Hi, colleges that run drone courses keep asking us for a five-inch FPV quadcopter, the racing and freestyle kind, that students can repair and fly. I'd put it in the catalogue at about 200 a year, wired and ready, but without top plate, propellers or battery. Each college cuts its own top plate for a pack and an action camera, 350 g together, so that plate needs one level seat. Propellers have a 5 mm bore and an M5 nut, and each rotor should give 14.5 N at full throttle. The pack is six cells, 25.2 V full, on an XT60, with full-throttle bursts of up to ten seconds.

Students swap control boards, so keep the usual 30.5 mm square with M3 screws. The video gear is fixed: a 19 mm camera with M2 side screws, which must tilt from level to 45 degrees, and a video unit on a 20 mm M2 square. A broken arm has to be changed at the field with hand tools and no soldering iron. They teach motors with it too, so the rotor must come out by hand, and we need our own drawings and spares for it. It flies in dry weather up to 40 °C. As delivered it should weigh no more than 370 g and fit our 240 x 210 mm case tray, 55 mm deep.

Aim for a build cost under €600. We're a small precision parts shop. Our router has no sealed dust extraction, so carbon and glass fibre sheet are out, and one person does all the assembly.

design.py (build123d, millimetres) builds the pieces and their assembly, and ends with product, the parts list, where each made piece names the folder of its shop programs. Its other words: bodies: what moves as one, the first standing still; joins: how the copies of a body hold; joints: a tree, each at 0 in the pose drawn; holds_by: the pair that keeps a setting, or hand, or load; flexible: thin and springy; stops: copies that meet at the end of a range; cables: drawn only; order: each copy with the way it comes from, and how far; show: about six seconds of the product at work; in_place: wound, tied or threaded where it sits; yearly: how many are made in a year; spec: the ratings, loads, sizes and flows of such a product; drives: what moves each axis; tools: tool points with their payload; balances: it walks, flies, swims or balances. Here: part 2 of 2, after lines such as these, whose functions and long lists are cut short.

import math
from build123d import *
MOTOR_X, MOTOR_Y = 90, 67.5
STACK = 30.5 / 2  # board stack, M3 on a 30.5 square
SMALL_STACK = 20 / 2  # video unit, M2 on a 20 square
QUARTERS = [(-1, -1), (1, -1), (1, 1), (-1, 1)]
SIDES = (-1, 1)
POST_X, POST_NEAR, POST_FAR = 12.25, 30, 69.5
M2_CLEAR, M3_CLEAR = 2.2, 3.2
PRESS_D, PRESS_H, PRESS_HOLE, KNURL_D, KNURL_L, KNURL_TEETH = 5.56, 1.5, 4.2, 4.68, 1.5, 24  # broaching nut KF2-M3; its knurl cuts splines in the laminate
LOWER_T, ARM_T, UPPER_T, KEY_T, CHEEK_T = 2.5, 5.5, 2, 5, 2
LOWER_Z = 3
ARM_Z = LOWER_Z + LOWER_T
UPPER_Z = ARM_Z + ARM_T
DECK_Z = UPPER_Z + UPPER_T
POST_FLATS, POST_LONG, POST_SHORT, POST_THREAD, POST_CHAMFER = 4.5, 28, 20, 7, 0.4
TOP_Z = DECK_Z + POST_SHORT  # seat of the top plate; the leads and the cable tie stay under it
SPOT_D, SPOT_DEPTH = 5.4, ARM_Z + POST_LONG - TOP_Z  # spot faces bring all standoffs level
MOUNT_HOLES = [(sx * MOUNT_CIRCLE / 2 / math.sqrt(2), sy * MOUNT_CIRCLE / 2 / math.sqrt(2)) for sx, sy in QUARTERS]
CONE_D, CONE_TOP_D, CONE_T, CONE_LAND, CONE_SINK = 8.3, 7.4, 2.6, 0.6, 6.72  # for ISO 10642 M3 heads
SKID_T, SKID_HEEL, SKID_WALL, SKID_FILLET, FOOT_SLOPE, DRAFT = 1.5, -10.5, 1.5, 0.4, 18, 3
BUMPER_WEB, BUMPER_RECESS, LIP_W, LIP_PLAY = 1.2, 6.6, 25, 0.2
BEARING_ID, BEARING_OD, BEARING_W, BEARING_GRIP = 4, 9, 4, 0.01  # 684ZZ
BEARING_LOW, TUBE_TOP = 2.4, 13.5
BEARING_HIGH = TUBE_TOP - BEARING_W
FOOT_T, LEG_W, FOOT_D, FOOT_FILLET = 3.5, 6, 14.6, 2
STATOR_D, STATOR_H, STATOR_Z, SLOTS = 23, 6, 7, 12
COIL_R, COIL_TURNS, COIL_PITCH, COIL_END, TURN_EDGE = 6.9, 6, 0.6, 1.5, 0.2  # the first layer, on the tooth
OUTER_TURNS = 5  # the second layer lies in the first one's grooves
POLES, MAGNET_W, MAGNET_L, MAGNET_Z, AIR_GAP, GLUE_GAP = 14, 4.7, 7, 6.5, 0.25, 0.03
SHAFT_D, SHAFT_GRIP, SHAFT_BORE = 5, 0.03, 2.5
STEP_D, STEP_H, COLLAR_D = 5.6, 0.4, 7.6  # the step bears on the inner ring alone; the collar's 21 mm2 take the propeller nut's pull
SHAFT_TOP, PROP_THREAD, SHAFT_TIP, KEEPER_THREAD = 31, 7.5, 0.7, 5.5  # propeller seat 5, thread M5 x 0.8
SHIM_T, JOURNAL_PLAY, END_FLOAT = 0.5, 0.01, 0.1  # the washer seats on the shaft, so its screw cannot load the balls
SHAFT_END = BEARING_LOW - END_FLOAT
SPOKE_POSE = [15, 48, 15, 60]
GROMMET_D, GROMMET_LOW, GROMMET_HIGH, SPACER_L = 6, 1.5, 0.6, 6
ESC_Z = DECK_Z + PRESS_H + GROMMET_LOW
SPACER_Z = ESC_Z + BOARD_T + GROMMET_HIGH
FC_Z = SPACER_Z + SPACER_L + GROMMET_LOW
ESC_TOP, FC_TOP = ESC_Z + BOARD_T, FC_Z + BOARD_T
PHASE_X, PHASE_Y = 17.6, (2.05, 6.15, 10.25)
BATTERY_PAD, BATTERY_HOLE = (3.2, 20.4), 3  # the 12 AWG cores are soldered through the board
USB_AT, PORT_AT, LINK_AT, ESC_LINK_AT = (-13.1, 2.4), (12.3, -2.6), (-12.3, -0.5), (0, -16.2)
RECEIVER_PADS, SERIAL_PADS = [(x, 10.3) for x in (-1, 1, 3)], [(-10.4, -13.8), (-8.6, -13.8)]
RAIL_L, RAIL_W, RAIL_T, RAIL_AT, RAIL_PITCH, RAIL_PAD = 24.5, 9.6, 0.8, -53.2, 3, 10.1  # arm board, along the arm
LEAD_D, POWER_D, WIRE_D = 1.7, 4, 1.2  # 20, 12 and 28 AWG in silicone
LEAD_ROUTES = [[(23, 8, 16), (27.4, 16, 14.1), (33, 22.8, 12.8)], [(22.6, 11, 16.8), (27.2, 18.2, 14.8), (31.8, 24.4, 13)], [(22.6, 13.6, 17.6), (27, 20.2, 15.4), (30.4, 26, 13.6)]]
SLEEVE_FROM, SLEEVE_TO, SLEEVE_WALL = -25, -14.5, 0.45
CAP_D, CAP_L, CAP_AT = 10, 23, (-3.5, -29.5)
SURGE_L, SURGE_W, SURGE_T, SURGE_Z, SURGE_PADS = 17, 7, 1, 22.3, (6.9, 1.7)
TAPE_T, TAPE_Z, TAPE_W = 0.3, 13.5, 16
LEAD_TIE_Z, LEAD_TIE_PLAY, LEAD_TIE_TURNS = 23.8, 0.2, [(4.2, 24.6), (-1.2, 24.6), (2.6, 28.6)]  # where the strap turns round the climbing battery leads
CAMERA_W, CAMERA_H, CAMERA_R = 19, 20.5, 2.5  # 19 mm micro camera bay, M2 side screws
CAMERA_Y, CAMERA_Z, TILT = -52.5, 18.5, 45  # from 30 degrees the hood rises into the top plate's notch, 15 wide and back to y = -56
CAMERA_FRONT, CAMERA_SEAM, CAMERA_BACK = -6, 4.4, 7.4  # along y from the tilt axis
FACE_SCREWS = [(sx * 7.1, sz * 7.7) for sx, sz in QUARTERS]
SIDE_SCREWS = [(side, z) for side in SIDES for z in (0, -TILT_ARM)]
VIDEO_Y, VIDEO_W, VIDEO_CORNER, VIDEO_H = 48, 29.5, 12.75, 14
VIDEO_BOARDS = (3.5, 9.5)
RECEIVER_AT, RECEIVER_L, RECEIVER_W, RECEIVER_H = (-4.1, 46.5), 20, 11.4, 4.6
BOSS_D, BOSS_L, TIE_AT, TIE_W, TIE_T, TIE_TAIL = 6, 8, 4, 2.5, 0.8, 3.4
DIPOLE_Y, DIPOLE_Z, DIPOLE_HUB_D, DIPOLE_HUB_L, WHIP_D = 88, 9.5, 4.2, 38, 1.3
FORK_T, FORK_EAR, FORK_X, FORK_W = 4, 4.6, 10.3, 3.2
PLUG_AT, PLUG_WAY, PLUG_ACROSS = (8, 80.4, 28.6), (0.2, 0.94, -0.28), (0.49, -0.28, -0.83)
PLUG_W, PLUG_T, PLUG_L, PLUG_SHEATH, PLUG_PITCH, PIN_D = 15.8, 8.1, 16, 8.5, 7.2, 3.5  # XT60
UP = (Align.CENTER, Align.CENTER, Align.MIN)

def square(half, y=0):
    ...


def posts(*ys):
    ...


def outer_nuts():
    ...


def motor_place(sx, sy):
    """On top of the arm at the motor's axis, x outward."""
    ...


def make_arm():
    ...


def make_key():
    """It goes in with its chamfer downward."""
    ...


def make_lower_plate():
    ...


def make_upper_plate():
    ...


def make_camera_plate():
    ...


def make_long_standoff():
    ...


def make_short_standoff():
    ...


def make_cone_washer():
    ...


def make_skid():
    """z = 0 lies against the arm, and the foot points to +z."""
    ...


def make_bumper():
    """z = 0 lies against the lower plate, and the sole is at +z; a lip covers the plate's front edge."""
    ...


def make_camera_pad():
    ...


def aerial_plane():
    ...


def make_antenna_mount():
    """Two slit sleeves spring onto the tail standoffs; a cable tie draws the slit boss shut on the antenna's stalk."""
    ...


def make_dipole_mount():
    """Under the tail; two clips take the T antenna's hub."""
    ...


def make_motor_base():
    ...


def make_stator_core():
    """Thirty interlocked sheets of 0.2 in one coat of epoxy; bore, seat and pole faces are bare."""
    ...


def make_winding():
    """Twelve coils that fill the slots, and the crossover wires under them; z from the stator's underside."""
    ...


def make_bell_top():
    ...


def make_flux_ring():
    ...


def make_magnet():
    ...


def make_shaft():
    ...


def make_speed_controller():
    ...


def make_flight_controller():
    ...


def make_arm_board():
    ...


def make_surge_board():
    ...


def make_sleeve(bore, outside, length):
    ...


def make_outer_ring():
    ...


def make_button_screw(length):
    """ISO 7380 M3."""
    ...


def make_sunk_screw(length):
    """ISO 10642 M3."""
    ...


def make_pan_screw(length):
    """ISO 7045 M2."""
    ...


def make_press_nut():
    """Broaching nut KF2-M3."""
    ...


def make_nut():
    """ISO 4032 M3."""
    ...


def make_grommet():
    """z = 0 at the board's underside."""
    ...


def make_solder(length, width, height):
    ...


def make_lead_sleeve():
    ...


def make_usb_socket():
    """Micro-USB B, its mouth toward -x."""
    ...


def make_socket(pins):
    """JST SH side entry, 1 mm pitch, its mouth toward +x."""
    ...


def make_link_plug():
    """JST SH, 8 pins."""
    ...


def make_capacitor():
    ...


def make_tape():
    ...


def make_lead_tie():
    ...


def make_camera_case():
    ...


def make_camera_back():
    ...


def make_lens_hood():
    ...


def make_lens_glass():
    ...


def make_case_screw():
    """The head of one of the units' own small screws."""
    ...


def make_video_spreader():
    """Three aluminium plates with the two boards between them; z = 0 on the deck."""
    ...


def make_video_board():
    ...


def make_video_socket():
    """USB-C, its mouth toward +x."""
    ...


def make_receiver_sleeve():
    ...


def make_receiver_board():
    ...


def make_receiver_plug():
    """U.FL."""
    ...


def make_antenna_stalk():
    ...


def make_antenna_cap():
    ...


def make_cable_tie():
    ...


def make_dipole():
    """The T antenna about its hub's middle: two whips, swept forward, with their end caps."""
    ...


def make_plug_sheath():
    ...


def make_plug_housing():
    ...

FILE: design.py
def make_plug_pin():
    with BuildPart() as part:
        with Locations((0, 0, PLUG_SHEATH - 4)):
            Cylinder(PIN_D / 2, PLUG_L + 3.2, align=UP)
        fillet(part.edges().group_by(Axis.Z)[-1], 1)
        with Locations((0, 0, PLUG_SHEATH + PLUG_L)), PolarLocations(0, 2, angular_range=180):
            Box(PIN_D, 0.4, 10, mode=Mode.SUBTRACT)
    return part.part


# ---------------------------------------------------------------- where the copies stand
OVER = Rot(180, 0, 0)
MOTORS = [motor_place(*q) for q in QUARTERS]
ROTORS = [Pos(sx * MOTOR_X, sy * MOTOR_Y, UPPER_Z) * Rot(0, 0, pose) for (sx, sy), pose in zip(QUARTERS, SPOKE_POSE)]
RAILS = [m * Pos(RAIL_AT, 0, 0) for m in MOTORS]
CAMERA = Pos(0, CAMERA_Y, CAMERA_Z)
VIDEO = Pos(0, VIDEO_Y, DECK_Z)
RECEIVER = Pos(*RECEIVER_AT, DECK_Z + VIDEO_H)
AERIAL = aerial_plane().location
PLUG = Plane(PLUG_AT, x_dir=Vector(PLUG_ACROSS).project_to_plane(Plane((0, 0, 0), z_dir=PLUG_WAY)), z_dir=PLUG_WAY).location
SURGE = Pos(CAP_AT[0] + CAP_D / 2, CAP_AT[1], SURGE_Z) * Plane((0, 0, 0), x_dir=(0, 0, 1), z_dir=(1, 0, 0)).location
FACING_OUT = [Pos(0, 0, z) * Rot(0, side * 90, 0) for side, z in SIDE_SCREWS]
LINKS = [Pos(*ESC_LINK_AT, ESC_TOP) * Rot(0, 0, -90), Pos(*LINK_AT, FC_Z) * Rot(0, 180, 0)]
CONE_Z = LOWER_Z - CONE_T

if __name__ == "__main__":
    arm, skid, cone, press_nut, grommet = make_arm(), make_skid(), make_cone_washer(), make_press_nut(), make_grommet()
    long_post, short_post, cheek, camera_pad = make_long_standoff(), make_short_standoff(), make_camera_plate(), make_camera_pad()
    base, core, winding, bell, ring, magnet, shaft = make_motor_base(), make_stator_core(), make_winding(), make_bell_top(), make_flux_ring(), make_magnet(), make_shaft()
    outer, inner, shim = make_outer_ring(), make_sleeve(BEARING_ID, STEP_D, BEARING_W), make_sleeve(3.1, STEP_D, SHIM_T)
    m3x5, m3x6, m3x8, m3x10 = map(make_button_screw, (5, 6, 8, 10))
    m3x14, m3x30, m2x5, m2x6 = make_sunk_screw(14), make_sunk_screw(30), make_pan_screw(5), make_pan_screw(6)
    spacer, nut, arm_board, lead_sleeve = make_sleeve(M3_CLEAR, GROMMET_D, SPACER_L), make_nut(), make_arm_board(), make_lead_sleeve()
    solder, heavy_solder, link_socket = make_solder(3.2, 2.4, 1.9), make_solder(6, 4.6, 4.2), make_socket(8)
    link_plug, case_screw, video_board, pin = make_link_plug(), make_case_screw(), make_video_board(), make_plug_pin()
    assembly = Compound(children=[
        Pos(0, 0, LOWER_Z) * make_lower_plate(),  # Lower plate-1
        Pos(0, 0, UPPER_Z) * make_upper_plate(),  # Upper plate-1
        Pos(0, 0, ARM_Z + KEY_T) * OVER * make_key(),  # Key-1
        *[m * (Pos(0, 0, -ARM_T) if sx == sy else OVER) * arm for m, (sx, sy) in zip(MOTORS, QUARTERS)],  # Arm
        *[Pos(x, y, DECK_Z) * press_nut for x, y in square(STACK) + outer_nuts()],  # Press nut
        *[Pos(x, y, LOWER_Z) * OVER * cone for x, y in square(STACK) + outer_nuts()],  # Cone washer
        *[Pos(x, y, CONE_Z) * OVER * m3x30 for x, y in square(STACK)],  # Stack screw
        *[Pos(x, y, CONE_Z) * OVER * m3x14 for x, y in outer_nuts()],  # Arm screw
        *[Pos(x, y, ARM_Z - SPOT_DEPTH) * long_post for x, y in posts(-POST_NEAR, -POST_FAR)],  # Long standoff
        *[Pos(x, y, DECK_Z) * short_post for x, y in posts(POST_NEAR, POST_FAR)],  # Short standoff
        *[Pos(x, y, z) * OVER * m3x6 for row, z in ((-POST_NEAR, LOWER_Z), (POST_NEAR, UPPER_Z)) for x, y in posts(row)],  # Plate screw
        *[Pos(x, y, LOWER_Z - BUMPER_WEB) * OVER * m3x8 for x, y in posts(-POST_FAR)],  # Nose screw
        *[Pos(x, y, UPPER_Z - FORK_T) * OVER * m3x10 for x, y in posts(POST_FAR)],  # Tail screw
        Pos(0, 0, LOWER_Z) * Rot(0, 180, 0) * make_bumper(),  # Bumper-1
        *[m * Pos(0, 0, -ARM_T) * OVER * skid for m in MOTORS],  # Skid
        *[m * Pos(x, y, -ARM_T - SKID_T) * OVER * m3x10 for m in MOTORS for x, y in MOUNT_HOLES],  # Motor screw
        *[m * base for m in MOTORS],  # Motor base
        *[m * Pos(0, 0, STATOR_Z) * core for m in MOTORS],  # Stator core
        *[m * Pos(0, 0, STATOR_Z) * winding for m in MOTORS],  # Stator winding
        *[m * Pos(0, 0, z) * outer for m in MOTORS for z in (BEARING_LOW, BEARING_HIGH)],  # Bearing outer ring
        *[m * Pos(0, 0, z) * inner for m in MOTORS for z in (BEARING_LOW, BEARING_HIGH)],  # Bearing inner ring
        *[r * bell for r in ROTORS],  # Bell top
        *[r * ring for r in ROTORS],  # Flux ring
        *[r * Pos(0, 0, MAGNET_Z) * Rot(0, 0, k * 360 / POLES) * magnet for r in ROTORS for k in range(POLES)],  # Magnet
        *[r * shaft for r in ROTORS],  # Motor shaft
        *[r * Pos(0, 0, SHAFT_END - SHIM_T) * shim for r in ROTORS],  # Shaft washer
        *[r * Pos(0, 0, SHAFT_END - SHIM_T) * OVER * m3x5 for r in ROTORS],  # Shaft screw
        *[m * lead_sleeve for m in MOTORS],  # Lead sleeve
        *[rail * arm_board for rail in RAILS],  # Arm board
        *[rail * Pos(end * RAIL_PAD, k * RAIL_PITCH, RAIL_T) * solder for rail in RAILS for end in SIDES for k in (-1, 0, 1)],  # Solder joint
        *[Pos(sx * (PHASE_X + 0.4), sy * y, ESC_TOP) * solder for sx, sy in QUARTERS for y in PHASE_Y],  # Solder joint
        *[Pos(side * BATTERY_PAD[0], BATTERY_PAD[1], ESC_TOP) * Rot(0, 0, 90) * heavy_solder for side in SIDES],  # Battery joint
        Pos(0, 0, ESC_Z) * make_speed_controller(),  # Speed controller-1
        Pos(0, 0, FC_Z) * make_flight_controller(),  # Flight controller-1
        *[Pos(x, y, z) * grommet for z in (ESC_Z, FC_Z) for x, y in square(STACK)],  # Grommet
        *[Pos(x, y, SPACER_Z) * spacer for x, y in square(STACK)],  # Stack spacer
        *[Pos(x, y, FC_TOP + GROMMET_HIGH) * nut for x, y in square(STACK)],  # Stack nut
        Pos(*USB_AT, FC_TOP) * make_usb_socket(),  # USB socket-1
        Pos(*PORT_AT, FC_TOP) * make_socket(6),  # Port socket-1
        *[place * link_socket for place in LINKS],  # Link socket
        *[place * link_plug for place in LINKS],  # Link plug
        Pos(*CAP_AT, ARM_Z) * make_capacitor(),  # Capacitor-1
        SURGE * make_surge_board(),  # Surge board-1
        Pos(0, 0, TAPE_Z) * make_tape(),  # Tape-1
        Pos(0, 0, LEAD_TIE_Z) * make_lead_tie(),  # Lead tie-1
        *[Pos(side * POST_X - CHEEK_T / 2, 0, ARM_Z) * Plane.YZ.location * cheek for side in SIDES],  # Camera plate
        *[CAMERA * out * Pos(0, 0, CAMERA_W / 2) * camera_pad for out in FACING_OUT],  # Camera pad
        *[CAMERA * out * Pos(0, 0, POST_X + CHEEK_T / 2) * m2x6 for out in FACING_OUT],  # Camera screw
        CAMERA * make_camera_case(),  # Camera case-1
        CAMERA * make_camera_back(),  # Camera back-1
        CAMERA * make_lens_hood(),  # Lens hood-1
        CAMERA * make_lens_glass(),  # Lens glass-1
        *[CAMERA * Pos(x, CAMERA_FRONT + 2, z) * Rot(90, 0, 0) * case_screw for x, z in FACE_SCREWS],  # Camera case screw
        VIDEO * make_video_spreader(),  # Video heat spreader-1
        *[VIDEO * Pos(0, 0, z) * video_board for z in VIDEO_BOARDS],  # Video board
        VIDEO * Pos(SMALL_STACK + 0.5, -1.5, VIDEO_BOARDS[1] + 1) * make_video_socket(),  # Video socket-1
        *[VIDEO * Pos(x, y, VIDEO_BOARDS[1] + 2) * case_screw for x, y in square(VIDEO_CORNER + 0.5)],  # Video case screw
        *[Pos(x, y, UPPER_Z) * OVER * m2x5 for x, y in square(SMALL_STACK, VIDEO_Y)],  # Video screw
        RECEIVER * make_receiver_sleeve(),  # Receiver sleeve-1
        RECEIVER * make_receiver_board(),  # Receiver board-1
        RECEIVER * Pos(3.3, 7.3, 2.2) * make_receiver_plug(),  # Receiver plug-1
        make_antenna_mount(),  # Antenna mount-1
        AERIAL * make_antenna_stalk(),  # Antenna stalk-1
        AERIAL * make_antenna_cap(),  # Antenna cap-1
        AERIAL * Pos(0, 0, TIE_AT) * make_cable_tie(),  # Cable tie-1
        make_dipole_mount(),  # T antenna mount-1
        Pos(0, DIPOLE_Y, DIPOLE_Z) * make_dipole(),  # T antenna-1
        PLUG * make_plug_sheath(),  # Plug sheath-1
        PLUG * make_plug_housing(),  # Plug housing-1
        *[PLUG * Pos(side * PLUG_PITCH / 2, 0, 0) * pin for side in SIDES],  # Plug pin
    ])


# ---------------------------------------------------------------- product
def copies(name, count, first=1):
    return [f"{name}-{k}" for k in range(first, first + count)]


def of_motor(name, motor, each=1):
    return copies(name, each, motor * each + 1)


def put(names, way=(0, 0, 1), travel=40):
    return {"put": [names] if isinstance(names, str) else names, "from": list(way), "travel": travel}


def spot(place, *xyz):
    return list((place * Pos(*xyz)).position)


def heading(place, *xyz):
    return list(Vector(spot(place, *xyz)) - place.position)


def cable(d, finish, points, first=None, last=None, bodies=()):
    """Through the points on a smooth line; bodies names those of its first points that aren't on the frame."""
    p = [Vector(*q) for q in points]
    ways = [((b - a).normalized() + (c - b).normalized()) for a, b, c in zip(p, p[1:], p[2:])]
    ways = [Vector(*first) if first else p[1] - p[0], *ways, Vector(*last) if last else p[-1] - p[-2]]
    on = [*bodies, *["frame"] * len(p)]
    return {"d": d, "finish": finish, "through": [[body, list(q), list(w.normalized())] for body, q, w in zip(on, p, ways)]}


def twisted(points, strand, strands, radius, pitch):
    """One strand of a bundle that is twisted about the line through the points."""
    line = Edge.make_spline([Vector(*q) for q in points])
    steps = round(4 * line.length / pitch)
    laid = []
    for k in range(steps + 1):
        way, turn = line % (k / steps), 2 * math.pi * (k / 4 + strand / strands)
        across = way.cross(Vector(0, 0, 1)).normalized()
        laid.append(tuple(line @ (k / steps) + across * (radius * math.cos(turn)) + across.cross(way) * (radius * math.sin(turn))))
    return laid


def motor_leads(motor):
    """Three phases: winding to arm board, and arm board to speed controller."""
    (sx, sy), place, rail = QUARTERS[motor], MOTORS[motor], RAILS[motor]
    low, pad, out = LEAD_D / 2 + SLEEVE_WALL, RAIL_T + LEAD_D / 2, heading(place, 1, 0, 0)
    leads = []
    for k, y, route in zip((-1, 0, 1), PHASE_Y, LEAD_ROUTES):
        lane = k * sx * sy
        leads.append(cable(LEAD_D, "black silicone", [spot(rail, RAIL_PAD + 0.8, lane * RAIL_PITCH, pad), *[spot(place, x, lane * LEAD_D, low) for x in (SLEEVE_FROM - 1, SLEEVE_FROM + 1, SLEEVE_TO - 1, SLEEVE_TO + 0.6)],
                                                     spot(place, -9.2, lane * LEAD_D, STATOR_Z - COIL_END + 0.3)], out, heading(place, 0.3, 0, 1)))
        leads.append(cable(LEAD_D, "black silicone", [(sx * (PHASE_X + 1.2), sy * y, ESC_TOP + LEAD_D / 2), *[(sx * a, sy * b, c) for a, b, c in route],
                                                     spot(rail, -RAIL_PAD - 0.8, lane * RAIL_PITCH, pad)], (sx, sy * 0.8, -0.2), out))
    return leads


CARBON = {"material": "phenolic laminate", "finish": "#161616 plastic"}
BLACK_ALLOY = {"material": "aluminium 7075-T6", "finish": "black anodised"}
ORANGE_ALLOY = {"material": "aluminium 7075-T6", "finish": "#f07c10 anodised"}
BLACK_STEEL = "blackened steel"
CAMERA_UNIT, VIDEO_UNIT = "digital FPV camera 19 mm, 5 V 1.5 W", "digital video transmitter 5.8 GHz, 7.4 to 26.4 V 7 W"
RECEIVER_UNIT, ANTENNA_UNIT, PLUG_UNIT = "radio receiver 915 MHz, 5 V 0.5 W", "lollipop antenna 5.8 GHz", "XT60 battery plug with sheath, 60 A"


def thread(male, d, pitch, start, end):
    return {"male": male, "d": d, "pitch": pitch, "from": list(start), "to": list(end)}


def post_threads(length):
    return [thread(False, 3, 0.5, (0, 0, 0), (0, 0, POST_THREAD)), thread(False, 3, 0.5, (0, 0, length), (0, 0, length - POST_THREAD))]


def motor_joins(m):
    base, core, bell, ring, shaft, winding = (of_motor(name, m)[0] for name in ("Motor base", "Stator core", "Bell top", "Flux ring", "Motor shaft", "Stator winding"))
    return [[core, base, "glue"], [winding, core, "tie"],  # wound round every tooth
            *[[bearing, base, "press"] for bearing in of_motor("Bearing outer ring", m, 2)], [shaft, bell, "press"], [bell, ring, "press"],  # each with retaining compound too
            *[[magnet, ring, "glue"] for magnet in of_motor("Magnet", m, POLES)],
            *[[bearing, shaft, "press"] for bearing in of_motor("Bearing inner ring", m, 2)],  # a push fit, so that the rotor comes out; their balls hold the rings
            [of_motor("Arm board", m)[0], of_motor("Arm", m)[0], "glue"],  # double-sided tape
            *[[joint, of_motor("Arm board", m)[0], "solder"] for joint in of_motor("Solder joint", m, 6)]]


def motor_steps(m):
    one = lambda name: of_motor(name, m)
    outers, inners = of_motor("Bearing outer ring", m, 2), of_motor("Bearing inner ring", m, 2)
    return [{"group": f"rotor {m + 1}", "steps": [{"put": one("Bell top")}, put(one("Motor shaft"), DOWN), put(one("Flux ring"), DOWN), put(of_motor("Magnet", m, POLES), DOWN)]},
            {"group": f"motor {m + 1}", "steps": [{"put": one("Motor base")}, put(one("Stator core")),
                                                  {"put": one("Stator winding"), "in_place": "wound"}, put([outers[0], inners[0]], DOWN), put([outers[1], inners[1]]),
                                                  put(f"@rotor {m + 1}"), put(one("Shaft washer"), DOWN), put(one("Shaft screw"), DOWN)]}]


def bolt_steps(screw, first_washer):
    """Each of four screws takes its cone washer first, and carries it in."""
    return [step for name, washer in zip(copies(screw, 4), copies("Cone washer", 4, first_washer))
            for step in ({"group": name.lower(), "steps": [{"put": [name]}, put(washer)]}, put(f"@{name.lower()}", DOWN))]


DOWN = (0, 0, -1)
ROTOR_NAMES = ["front right rotor", "front left rotor", "rear left rotor", "rear right rotor"]
ROTOR_PIECES = [("Bell top", 1), ("Flux ring", 1), ("Magnet", POLES), ("Motor shaft", 1), ("Bearing inner ring", 2), ("Shaft washer", 1), ("Shaft screw", 1)]
CAMERA_PARTS = ["Camera case-1", "Camera back-1", "Lens hood-1", "Lens glass-1", *copies("Camera case screw", 4)]
VIDEO_PARTS = ["Video heat spreader-1", *copies("Video board", 2), "Video socket-1", *copies("Video case screw", 4)]
SPIN = [1, -1, 1, -1]  # seen from above: diagonal pairs turn alike
WIRE_Z = FC_TOP + WIRE_D / 2
SERIAL_LINE = [(-9.2, -10.5, FC_TOP + 1.3), (-7.8, 1, FC_TOP + 1.9), (-7.4, 15, FC_TOP + 1.3), (-7, 23, FC_TOP), (-4.5, 30, FC_TOP + 0.2)]
RECEIVER_LINE = [(0, 15, WIRE_Z + 1.2), (-3.6, 18.4, WIRE_Z + 2.2), (-7.4, 22.5, WIRE_Z + 2.4), (-7.4, 28, WIRE_Z + 2.3), (-5.4, 33.6, WIRE_Z + 1.8)]
RECEIVER_LOOP = [(3.3, 5.4, 3.8), (-0.5, -2, 3.8), (-2.6, -9.6, 3.8), (0, -12.6, 4.4), (3.4, -10.6, 5.1), (4.6, -6, 5.2), (4.6, 6, 5.2), (3.8, 11, 5)]  # slack of the antenna's lead
SERIAL_TAIL = [*[(x, y, DECK_Z + VIDEO_H + WIRE_D / 2) for x, y in ((-1.5, 34.2), (2.3, 36.6), (2.3, 40), (2.3, 56), (0.6, 62))],
               (0.4, 64.4, DECK_Z + VIDEO_H - 2), (0.4, VIDEO_Y + VIDEO_W / 2 - 0.3, DECK_Z + VIDEO_BOARDS[1] + 0.5)]
PINS = [spot(PLUG, side * PLUG_PITCH / 2, 0, PLUG_SHEATH - 4) for side in SIDES]
OVER_VIDEO = DECK_Z + VIDEO_H + WIRE_D + POWER_D / 2


def throttle(turns, *mix):
    return {name: way * turns * 360 + way * more * 360 for name, way, more in zip(ROTOR_NAMES, SPIN, mix or (0, 0, 0, 0))}


product = {
    "name": "5-inch FPV freestyle quadcopter",
    "yearly": 200,
    "pieces": {
        "Lower plate": {"folder": "lower_plate", **CARBON},
        "Upper plate": {"folder": "upper_plate", **CARBON},
        "Arm": {"folder": "arm", **CARBON},
        "Key": {"folder": "key", **CARBON},
        "Camera plate": {"folder": "camera_plate", **CARBON},
        "Long standoff": {"folder": "long_standoff", **BLACK_ALLOY, "threads": post_threads(POST_LONG)},
        "Short standoff": {"folder": "short_standoff", **BLACK_ALLOY, "threads": post_threads(POST_SHORT)},
        "Cone washer": {"folder": "cone_washer", **BLACK_ALLOY},
        "Skid": {"folder": "skid", "material": "PA6", "finish": "#1c1c1c plastic"},
        "Bumper": {"folder": "bumper", "material": "PA12", "finish": "#1c1c1c plastic"},
        "Camera pad": {"folder": "camera_pad", "material": "acetal (POM)", "finish": "black plastic"},
        "Antenna mount": {"folder": "antenna_mount", "material": "PA12", "finish": "#1c1c1c plastic"},
        "T antenna mount": {"folder": "t_antenna_mount", "material": "PA12", "finish": "#1c1c1c plastic"},
        "Motor base": {"folder": "motor_base", **ORANGE_ALLOY, "threads": [thread(False, 3, 0.5, (x, y, 0), (x, y, FOOT_T)) for x, y in MOUNT_HOLES]},
        "Bell top": {"folder": "bell_top", **ORANGE_ALLOY},
        "Flux ring": {"folder": "flux_ring", "material": "free-cutting steel 11SMnPb30", "finish": "#7c7f7e nickel"},
        "Motor shaft": {"folder": "motor_shaft", "material": "alloy steel 42CrMo4", "finish": "nickel",
                        "threads": [thread(True, SHAFT_D, 0.8, (0, 0, SHAFT_TOP), (0, 0, SHAFT_TOP - PROP_THREAD)), thread(False, 3, 0.5, (0, 0, SHAFT_END), (0, 0, SHAFT_END + KEEPER_THREAD))]},
        "Speed controller": {"folder": "speed_controller", "material": "FR4", "finish": "#0f2f55 plastic"},
        "Flight controller": {"folder": "flight_controller", "material": "FR4", "finish": "#17171b plastic"},
        "Arm board": {"folder": "arm_board", "material": "FR4", "finish": "#1d1d1d plastic"},
        "Surge board": {"folder": "surge_board", "material": "FR4", "finish": "white plastic"},
        "Stator core": {"bought": "stator core 2306, 12 teeth, 0.2 laminations, interlocked and epoxy coated 0.15", "material": "electrical steel M270-35A", "finish": "#35482c paint", "grams": 8},
        "Stator winding": {"bought": f"enamelled copper wire 0.5 mm, 12 coils of {COIL_TURNS + OUTER_TURNS} turns in delta for a brushless motor, 1750 rpm/V, 25.2 V 35 A", "material": "copper", "finish": "copper", "grams": 5.5},
        "Magnet": {"bought": "arc magnet N52H 4.7 x 7 x 1.5", "material": "neodymium", "finish": "nickel", "grams": 0.38},
        "Bearing outer ring": {"bought": "BEARING 684"},
        "Bearing inner ring": {"bought": "BEARING 684"},
        "Shaft washer": {"bought": "brass shim washer 3.1 x 5.6 x 0.5", "material": "brass", "finish": "brass", "grams": 0.07},
        "Shaft screw": {"bought": "ISO7380 M3x5", "finish": BLACK_STEEL},  # all screws into metal are set with thread lock
        "Motor screw": {"bought": "ISO7380 M3x10", "finish": BLACK_STEEL},
        "Plate screw": {"bought": "ISO7380 M3x6", "finish": BLACK_STEEL},
        "Nose screw": {"bought": "ISO7380 M3x8", "finish": BLACK_STEEL},
        "Tail screw": {"bought": "ISO7380 M3x10", "finish": BLACK_STEEL},
        "Stack screw": {"bought": "countersunk socket screw M3 x 30, class 10.9, threaded to the head", "material": "steel", "finish": BLACK_STEEL, "grams": 1.8,
                        "threads": [thread(True, 3, 0.5, (0, 0, -1.86), (0, 0, -30))]},
        "Arm screw": {"bought": "ISO10642 M3x14", "finish": BLACK_STEEL},
        "Camera screw": {"bought": "ISO7045 M2x6", "finish": BLACK_STEEL},  # set with thread lock; they squeeze each plate against its pads
        "Video screw": {"bought": "ISO7045 M2x5", "finish": BLACK_STEEL},
        "Press nut": {"bought": "knurled broaching nut KF2-M3 for laminate", "material": "stainless steel", "finish": "stainless steel", "grams": 0.3,
                      "threads": [thread(False, 3, 0.5, (0, 0, PRESS_H), (0, 0, -KNURL_L))]},
        "Stack nut": {"bought": "nylon hexagon nut M3", "material": "PA6", "finish": "black plastic", "grams": 0.05, "threads": [thread(False, 3, 0.5, (0, 0, 0), (0, 0, 2.4))]},
        "Stack spacer": {"bought": "round spacer M3 x 6, bore 3.2, outside 6, nylon", "material": "PA6", "finish": "black plastic", "grams": 0.14},
        "Grommet": {"bought": "silicone damping grommet M3 for a 4 mm board hole", "material": "silicone", "finish": "black rubber", "grams": 0.07},
        "Lead sleeve": {"bought": "heat-shrink sleeve 6 mm", "material": "rubber", "finish": "black rubber", "grams": 0.08},
        "Solder joint": {"bought": "solder SAC305, one joint for 20 AWG", "material": "tin", "finish": "tin", "grams": 0.07},  # tin-silver-copper, like the paste and the tinning of all boards
        "Battery joint": {"bought": "solder SAC305, one joint for 12 AWG", "material": "tin", "finish": "tin", "grams": 0.4},
        "USB socket": {"bought": "micro-USB B board socket", "material": "stainless steel", "finish": "nickel", "grams": 0.25},
        "Port socket": {"bought": "JST SH board socket, 6 pins", "material": "PA6", "finish": "#f2ead2 plastic", "grams": 0.12},
        "Link socket": {"bought": "JST SH board socket, 8 pins", "material": "PA6", "finish": "#f2ead2 plastic", "grams": 0.15},
        "Link plug": {"bought": "JST SH cable plug, 8 pins", "material": "PA6", "finish": "#f2f0e6 plastic", "grams": 0.1},
        "Capacitor": {"bought": "low-ESR electrolytic capacitor 680 uF 35 V, 10 x 23", "material": "aluminium", "finish": "black plastic", "grams": 2.8},
        "Tape": {"bought": "PVC insulating tape 16 mm", "material": "PVC", "finish": "black plastic", "grams": 0.35, "flexible": True},
        "Camera case": {"bought": CAMERA_UNIT, "material": "aluminium", "finish": "#b4b6ab paint", "grams": 5,
                        "threads": [thread(False, 2, 0.4, (side * CAMERA_W / 2, 0, z), (side * (CAMERA_W / 2 - 3.5), 0, z)) for side, z in SIDE_SCREWS]},
        "Camera back": {"bought": CAMERA_UNIT, "material": "PC", "finish": "black plastic", "grams": 1.3},
        "Lens hood": {"bought": CAMERA_UNIT, "material": "aluminium", "finish": "#26262b paint", "grams": 0.6},
        "Lens glass": {"bought": CAMERA_UNIT, "material": "glass", "finish": "#0b0b10 plastic", "grams": 0.8},
        "Camera case screw": {"bought": CAMERA_UNIT, "material": "steel", "finish": BLACK_STEEL, "grams": 0.06},  # the head alone
        "Video heat spreader": {"bought": VIDEO_UNIT, "material": "aluminium", "finish": "#b9bbb0 paint", "grams": 12.5,
                                "threads": [thread(False, 2, 0.4, (x, y, 0), (x, y, VIDEO_BOARDS[0])) for x, y in square(SMALL_STACK)]},
        "Video board": {"bought": VIDEO_UNIT, "material": "FR4", "finish": "black plastic", "grams": 2.7},
        "Video socket": {"bought": VIDEO_UNIT, "material": "stainless steel", "finish": "nickel", "grams": 0.5},
        "Video case screw": {"bought": VIDEO_UNIT, "material": "steel", "finish": "stainless steel", "grams": 0.06},  # the head alone
        "Receiver sleeve": {"bought": RECEIVER_UNIT, "material": "PET", "finish": "clear", "grams": 0.15},
        "Receiver board": {"bought": RECEIVER_UNIT, "material": "FR4", "finish": "#5a5c72 plastic", "grams": 0.5},
        "Receiver plug": {"bought": RECEIVER_UNIT, "material": "brass", "finish": "gold", "grams": 0.05},
        "Antenna stalk": {"bought": ANTENNA_UNIT, "material": "PVC", "finish": "black plastic", "grams": 1.2},
        "Antenna cap": {"bought": ANTENNA_UNIT, "material": "PC", "finish": "#77716c plastic", "grams": 1.8},
        "Cable tie": {"bought": "cable tie 2.5 x 100, nylon, 80 N", "material": "PA6", "finish": "white plastic", "grams": 0.1, "flexible": True},
        "Lead tie": {"bought": "cable tie 2.5 x 100, nylon, 80 N", "material": "PA6", "finish": "white plastic", "grams": 0.15, "flexible": True},
        "T antenna": {"bought": "T dipole antenna 915 MHz with a soft moulded hub", "material": "TPE", "finish": "black plastic", "grams": 3.4},
        "Plug sheath": {"bought": PLUG_UNIT, "material": "PA6", "finish": "#4b4b4b plastic", "grams": 0.6},
        "Plug housing": {"bought": PLUG_UNIT, "material": "PA6", "finish": "#232325 plastic", "grams": 1.3},
        "Plug pin": {"bought": PLUG_UNIT, "material": "brass", "finish": "gold", "grams": 1.1},
    },
    "bodies": {"frame": ["Lower plate-1"],
               **{name: [c for piece, each in ROTOR_PIECES for c in of_motor(piece, m, each)] for m, name in enumerate(ROTOR_NAMES)},
               "camera": [*CAMERA_PARTS, *copies("Camera pad", 4), *copies("Camera screw", 4)]},
    "joins": [*[join for m in range(4) for join in motor_joins(m)],
              *[[nut, "Upper plate-1", "press"] for nut in copies("Press nut", 8)],
              *[[plate, "Lower plate-1", "press"] for plate in copies("Camera plate", 2)],  # pushed in by hand; in flight the top plate shuts them in
              *[[joint, "Speed controller-1", "solder"] for joint in [*copies("Solder joint", 12, 25), *copies("Battery joint", 2), "Link socket-1"]],
              *[[socket, "Flight controller-1", "solder"] for socket in ("USB socket-1", "Port socket-1", "Link socket-2")],
              *[[plug, socket, "press"] for plug, socket in zip(copies("Link plug", 2), copies("Link socket", 2))],  # a friction lock
              ["Tape-1", "Capacitor-1", "glue"], ["Tape-1", "Long standoff-1", "glue"], ["Surge board-1", "Capacitor-1", "solder"],  # by the capacitor's two leads
              ["Receiver sleeve-1", "Video heat spreader-1", "glue"],  # double-sided tape
              ["Lead tie-1", "Short standoff-2", "tie"],  # it draws both battery leads against the standoff
              ["Antenna stalk-1", "Antenna mount-1", "press"], ["Cable tie-1", "Antenna mount-1", "tie"],  # pushed in by hand; the tie then draws the slit boss tight
              *[["Antenna mount-1", post, "press"] for post in copies("Short standoff", 2, 3)],  # pushed on by hand; in flight the top plate shuts it in
              ["T antenna-1", "T antenna mount-1", "snap"]],
    "joints": [*[{"name": name, "type": "hinge", "on": "frame", "moves": name, "at": spot(place, 0, 0, STATOR_Z), "axis": [0, 0, 1]} for name, place in zip(ROTOR_NAMES, MOTORS)],
               {"name": "camera tilt", "type": "hinge", "on": "frame", "moves": "camera", "at": [0, CAMERA_Y, CAMERA_Z], "axis": [-1, 0, 0], "range": [0, TILT],
                "holds_by": ["Camera pad-1", "Camera plate-1"]}],
    "stops": [{"joint": "camera tilt", "at": end, "between": ["Camera screw-2", "Camera plate-1"]} for end in (0, TILT)],
    # 1750 rpm/V is 5.5 mN m/A: 15 A for good, 35 A in a burst; 30,000 rpm under a propeller
    "drives": [{"joint": name, "by": [*of_motor("Stator winding", m), *of_motor("Flux ring", m)], "rated": 0.08, "peak": 0.19, "speed": 180000, "brake": False} for m, name in enumerate(ROTOR_NAMES)],
    "tools": [{"on": "Upper plate-1", "at": [0, 0, TOP_Z], "payload_kg": 0.35}],  # battery and action camera; they ride on the top plate, on all eight standoffs
    "balances": True,  # it flies, once its propellers and battery are on
    # Rails: battery, 6 cells, 25.2 V, 43 A at the motors' rating and capped at 60 A by the flight controller, by the XT60 and two 12 AWG leads to the speed controller;
    #   from its pads by a 20 AWG pair to the surge board with its capacitor, and by a 28 AWG pair to the video unit (0.4 A), which feeds the camera by its coaxial cable;
    #   by the 8-pin link to the flight controller, which makes 5 V, 0.6 A (receiver, port) and 3.3 V (processor, gyro).
    # Surges: two clamps on the speed controller hold the rail under 34 V; its transistors bear 40 V, and both boards' converters 60 V.
    #   A suppressor array guards the USB socket. Two shunts in the minus lead and their amplifier report the battery's current over the link.
    # Motors 1 to 4: one bridge each on the speed controller, three 20 AWG leads, arm board, three 20 AWG leads. No brakes, encoders or fans:
    #   each bridge finds its rotor by comparing the idle phase with a star of resistors.
    # Stop: the radio's arming switch and the failsafe, through the receiver's three wires; the XT60 isolates. There is no fuse on the craft; a lead with a 5 A fuse serves the first power-up after a repair.
    "cables": [
        *[lead for m in range(4) for lead in motor_leads(m)],

        cable(POWER_D, "black silicone", [(-BATTERY_PAD[0], BATTERY_PAD[1] + 1.5, ESC_TOP + 2.2), (2.8, 29.5, 27.6), (3.7, 38, OVER_VIDEO), (4, 58, OVER_VIDEO), (5.8, 72, OVER_VIDEO - 0.3), spot(PLUG, -PLUG_PITCH / 2, 0, -1), PINS[0]], (0.4, 1, 0.9), PLUG_WAY),
        cable(POWER_D, "#f0421a silicone", [(BATTERY_PAD[0], BATTERY_PAD[1] + 1.5, ESC_TOP + 2.2), (7.2, 29.5, 27.6), (7.8, 38, OVER_VIDEO), (8, 54, OVER_VIDEO - 0.6), (7.6, 68, 27.9), spot(PLUG, PLUG_PITCH / 2, 0, -1), PINS[1]], (0, 1, 0.9), PLUG_WAY),
        *[cable(WIRE_D, colour, [(*pad, WIRE_Z), *twisted(SERIAL_LINE, k + 1, 2, WIRE_D * 0.55, 10), *[(x + WIRE_D * k, y, z) for x, y, z in SERIAL_TAIL]])
          for k, (pad, colour) in enumerate(zip(SERIAL_PADS, ("white silicone", "yellow silicone")))],
        *[cable(WIRE_D, colour, [(*pad, WIRE_Z), *twisted(RECEIVER_LINE, k + 1, 3, WIRE_D * 0.6, 12),
                                 (-6.6 + k * 1.6, RECEIVER_AT[1] - RECEIVER_L / 2 + 2, DECK_Z + VIDEO_H + 2.7)], (0, 1, 0.1), (0, 1, 0))
          for k, (pad, colour) in enumerate(zip(RECEIVER_PADS, ("black silicone", "#f0421a silicone", "yellow silicone")))],
        *[cable(LEAD_D, colour, [spot(SURGE, SURGE_PADS[0] + 0.6, side * SURGE_PADS[1], SURGE_T + 0.7), (5.6 + side * 0.5, CAP_AT[1] - side * 1.2 + 1.5, 31.6), (7.4 + side * 0.9, -23, 29), (7.5 + side * 0.9, -17, 22.2), (6 + side * 0.9, 0, 21.2),
                                 (3 + side * 2.5, 12, 21.2), (side * BATTERY_PAD[0], BATTERY_PAD[1] - 2.4, ESC_TOP + 2.2)], (0.6, 0, 1))
          for side, colour in zip(SIDES, ("black silicone", "#f0421a silicone"))],
        *[cable(0.6, "tin", [(CAP_AT[0] - 0.5, CAP_AT[1] - side * 2.2, ARM_Z + CAP_L - 0.3), (CAP_AT[0] + 1.5, CAP_AT[1] - side * 2, ARM_Z + CAP_L + 1.3), spot(SURGE, SURGE_PADS[0] + 0.6, side * SURGE_PADS[1], 0)], (0, 0, 1), (1, 0, 0)) for side in SIDES],
        *[cable(WIRE_D, colour, [(side * (BATTERY_PAD[0] + 1.7), BATTERY_PAD[1] + 1.5, ESC_TOP + 1.4), (side * 7.2, 27, 20.5), (side * 7, VIDEO_Y - VIDEO_W / 2 + 0.3, DECK_Z + VIDEO_BOARDS[1] + 0.5)], None, (0, 1, 0.2))
          for side, colour in zip(SIDES, ("black silicone", "#f0421a silicone"))],
        cable(1.8, "black rubber", [spot(CAMERA, 0, CAMERA_BACK - 0.3, 3), (4, -38.5, 19), (8.6, -30, 19), (8, -21.5, 21.8), (2, -10, 22.6), (-5, 8, 22.6), (-8, 22, 21), (-5, 29, 17.6), (-4, VIDEO_Y - VIDEO_W / 2 + 0.3, DECK_Z + VIDEO_BOARDS[0] + 0.6)], (0, 1, 0), (0, 1, 0), ["camera"]),
        cable(1.6, "grey rubber", [spot(LINKS[0], 3.8, 0, 1.45), (-4, -23, 20.8), (-9, -19.5, 22.4), (-11, -11.5, 21.6), (-18, -8, 22), (-20.5, -3.5, 22.6), spot(LINKS[1], 3.8, 0, 1.45)], (0, -1, 0), (1, 0, 0)),  # eight wires as one
        cable(1.2, "black rubber", [(-5, VIDEO_Y + VIDEO_W / 2 - 0.3, DECK_Z + VIDEO_BOARDS[1] + 0.5), (-2.5, 67, 25.8), spot(AERIAL, 0, 0, 0.3)], (0, 1, 0), heading(AERIAL, 0, 0, 1)),
        cable(1.2, "black rubber", [*[spot(RECEIVER, *point) for point in RECEIVER_LOOP], (-1.8, 61, 30.4), (-4.5, 65, 26.5), (-4, 68.5, 18), (-2, 76, 13.5),
                                    (0, DIPOLE_Y - DIPOLE_HUB_D / 2, DIPOLE_Z + 0.5)], (-0.3, -1, 0), (0, 1, -0.3)),
    ],
    "order": [
        *[step for m in range(4) for step in motor_steps(m)],
        {"group": "deck", "steps": [{"put": ["Upper plate-1"]}, put(copies("Press nut", 8)), put(copies("Short standoff", 4)), put(copies("Plate screw", 2, 3), DOWN),
                                    put("T antenna mount-1", DOWN), put(copies("Tail screw", 2), DOWN), put(VIDEO_PARTS), put(copies("Video screw", 4), DOWN)]},
        {"group": "speed controller", "steps": [{"put": ["Speed controller-1"]}, put("Link socket-1"), put("Link plug-1", (0, -1, 0)), put(copies("Grommet", 4), DOWN)]},
        {"group": "flight controller", "steps": [{"put": ["Flight controller-1"]}, put(["USB socket-1", "Port socket-1"]), put("Link socket-2", DOWN), put("Link plug-2", (-1, 0, 0)), put(copies("Grommet", 4, 5), DOWN)]},
        {"group": "camera cage", "steps": [{"put": CAMERA_PARTS}, *[put(copies(name, each, k * each + 1), (side, 0, 0)) for k, side in enumerate(SIDES)
                                                                   for name, each in (("Camera pad", 2), ("Camera plate", 1), ("Camera screw", 2))]]},
        {"put": ["Lower plate-1"]}, put(copies("Long standoff", 4)), put(copies("Plate screw", 2), DOWN), put("Bumper-1", DOWN), put(copies("Nose screw", 2), DOWN),
        # the plate rests on the heads of the outer screws, which pilot the arms and then the deck; the key lines the arms up
        *bolt_steps("Arm screw", 5), *[put(arm) for arm in copies("Arm", 4)], put("Key-1"), put("@deck"), *bolt_steps("Stack screw", 1),
        # with the frame on its back, each skid lies on its spigot while its motor is held and screwed on
        *[step for m in range(4) for step in (put(of_motor("Skid", m), DOWN), put(f"@motor {m + 1}"), put(of_motor("Motor screw", m, 4), DOWN))],
        put(copies("Lead sleeve", 4)), put(copies("Arm board", 4)), put("@speed controller"),
        put([*copies("Solder joint", 36), *copies("Battery joint", 2)]),
        put(copies("Stack spacer", 4)), put("@flight controller"), put(copies("Stack nut", 4)),
        put("Capacitor-1"), put("Surge board-1"), {"put": ["Tape-1"], "in_place": "wound"}, put("@camera cage"),
        put(["Receiver sleeve-1", "Receiver board-1", "Receiver plug-1"]), put("Antenna mount-1"),
        put(["Antenna stalk-1", "Antenna cap-1"], heading(AERIAL, 0, 0, 1)), {"put": ["Cable tie-1"], "in_place": "tied"},
        put("T antenna-1", (0, 1, 0)), put(["Plug sheath-1", "Plug housing-1", *copies("Plug pin", 2)], PLUG_WAY),
        {"put": ["Lead tie-1"], "in_place": "tied"}],
    "show": [{"move": {"camera tilt": 30}, "seconds": 1}, {"move": throttle(2), "seconds": 1.2}, {"move": throttle(4, 2, 0, 0, 2), "seconds": 1, "steady": True},
             {"move": throttle(8, 0, 0, 2, 2), "seconds": 1, "steady": True}, {"move": throttle(12, 2, 0, 2, 0), "seconds": 1, "steady": True}, {"move": {**throttle(15), "camera tilt": 0}, "seconds": 1.2}],
    "spec": {"grams": 355,
             "volts": 25.2, "mates": [["Motor shaft-1", "M5"], ["Upper plate-1", "holes 30.5"]],
             "loads": [{"on": shaft, "newtons": 14.5, "way": [0, 0, 1]} for shaft in copies("Motor shaft", 4)]},  # full thrust
}
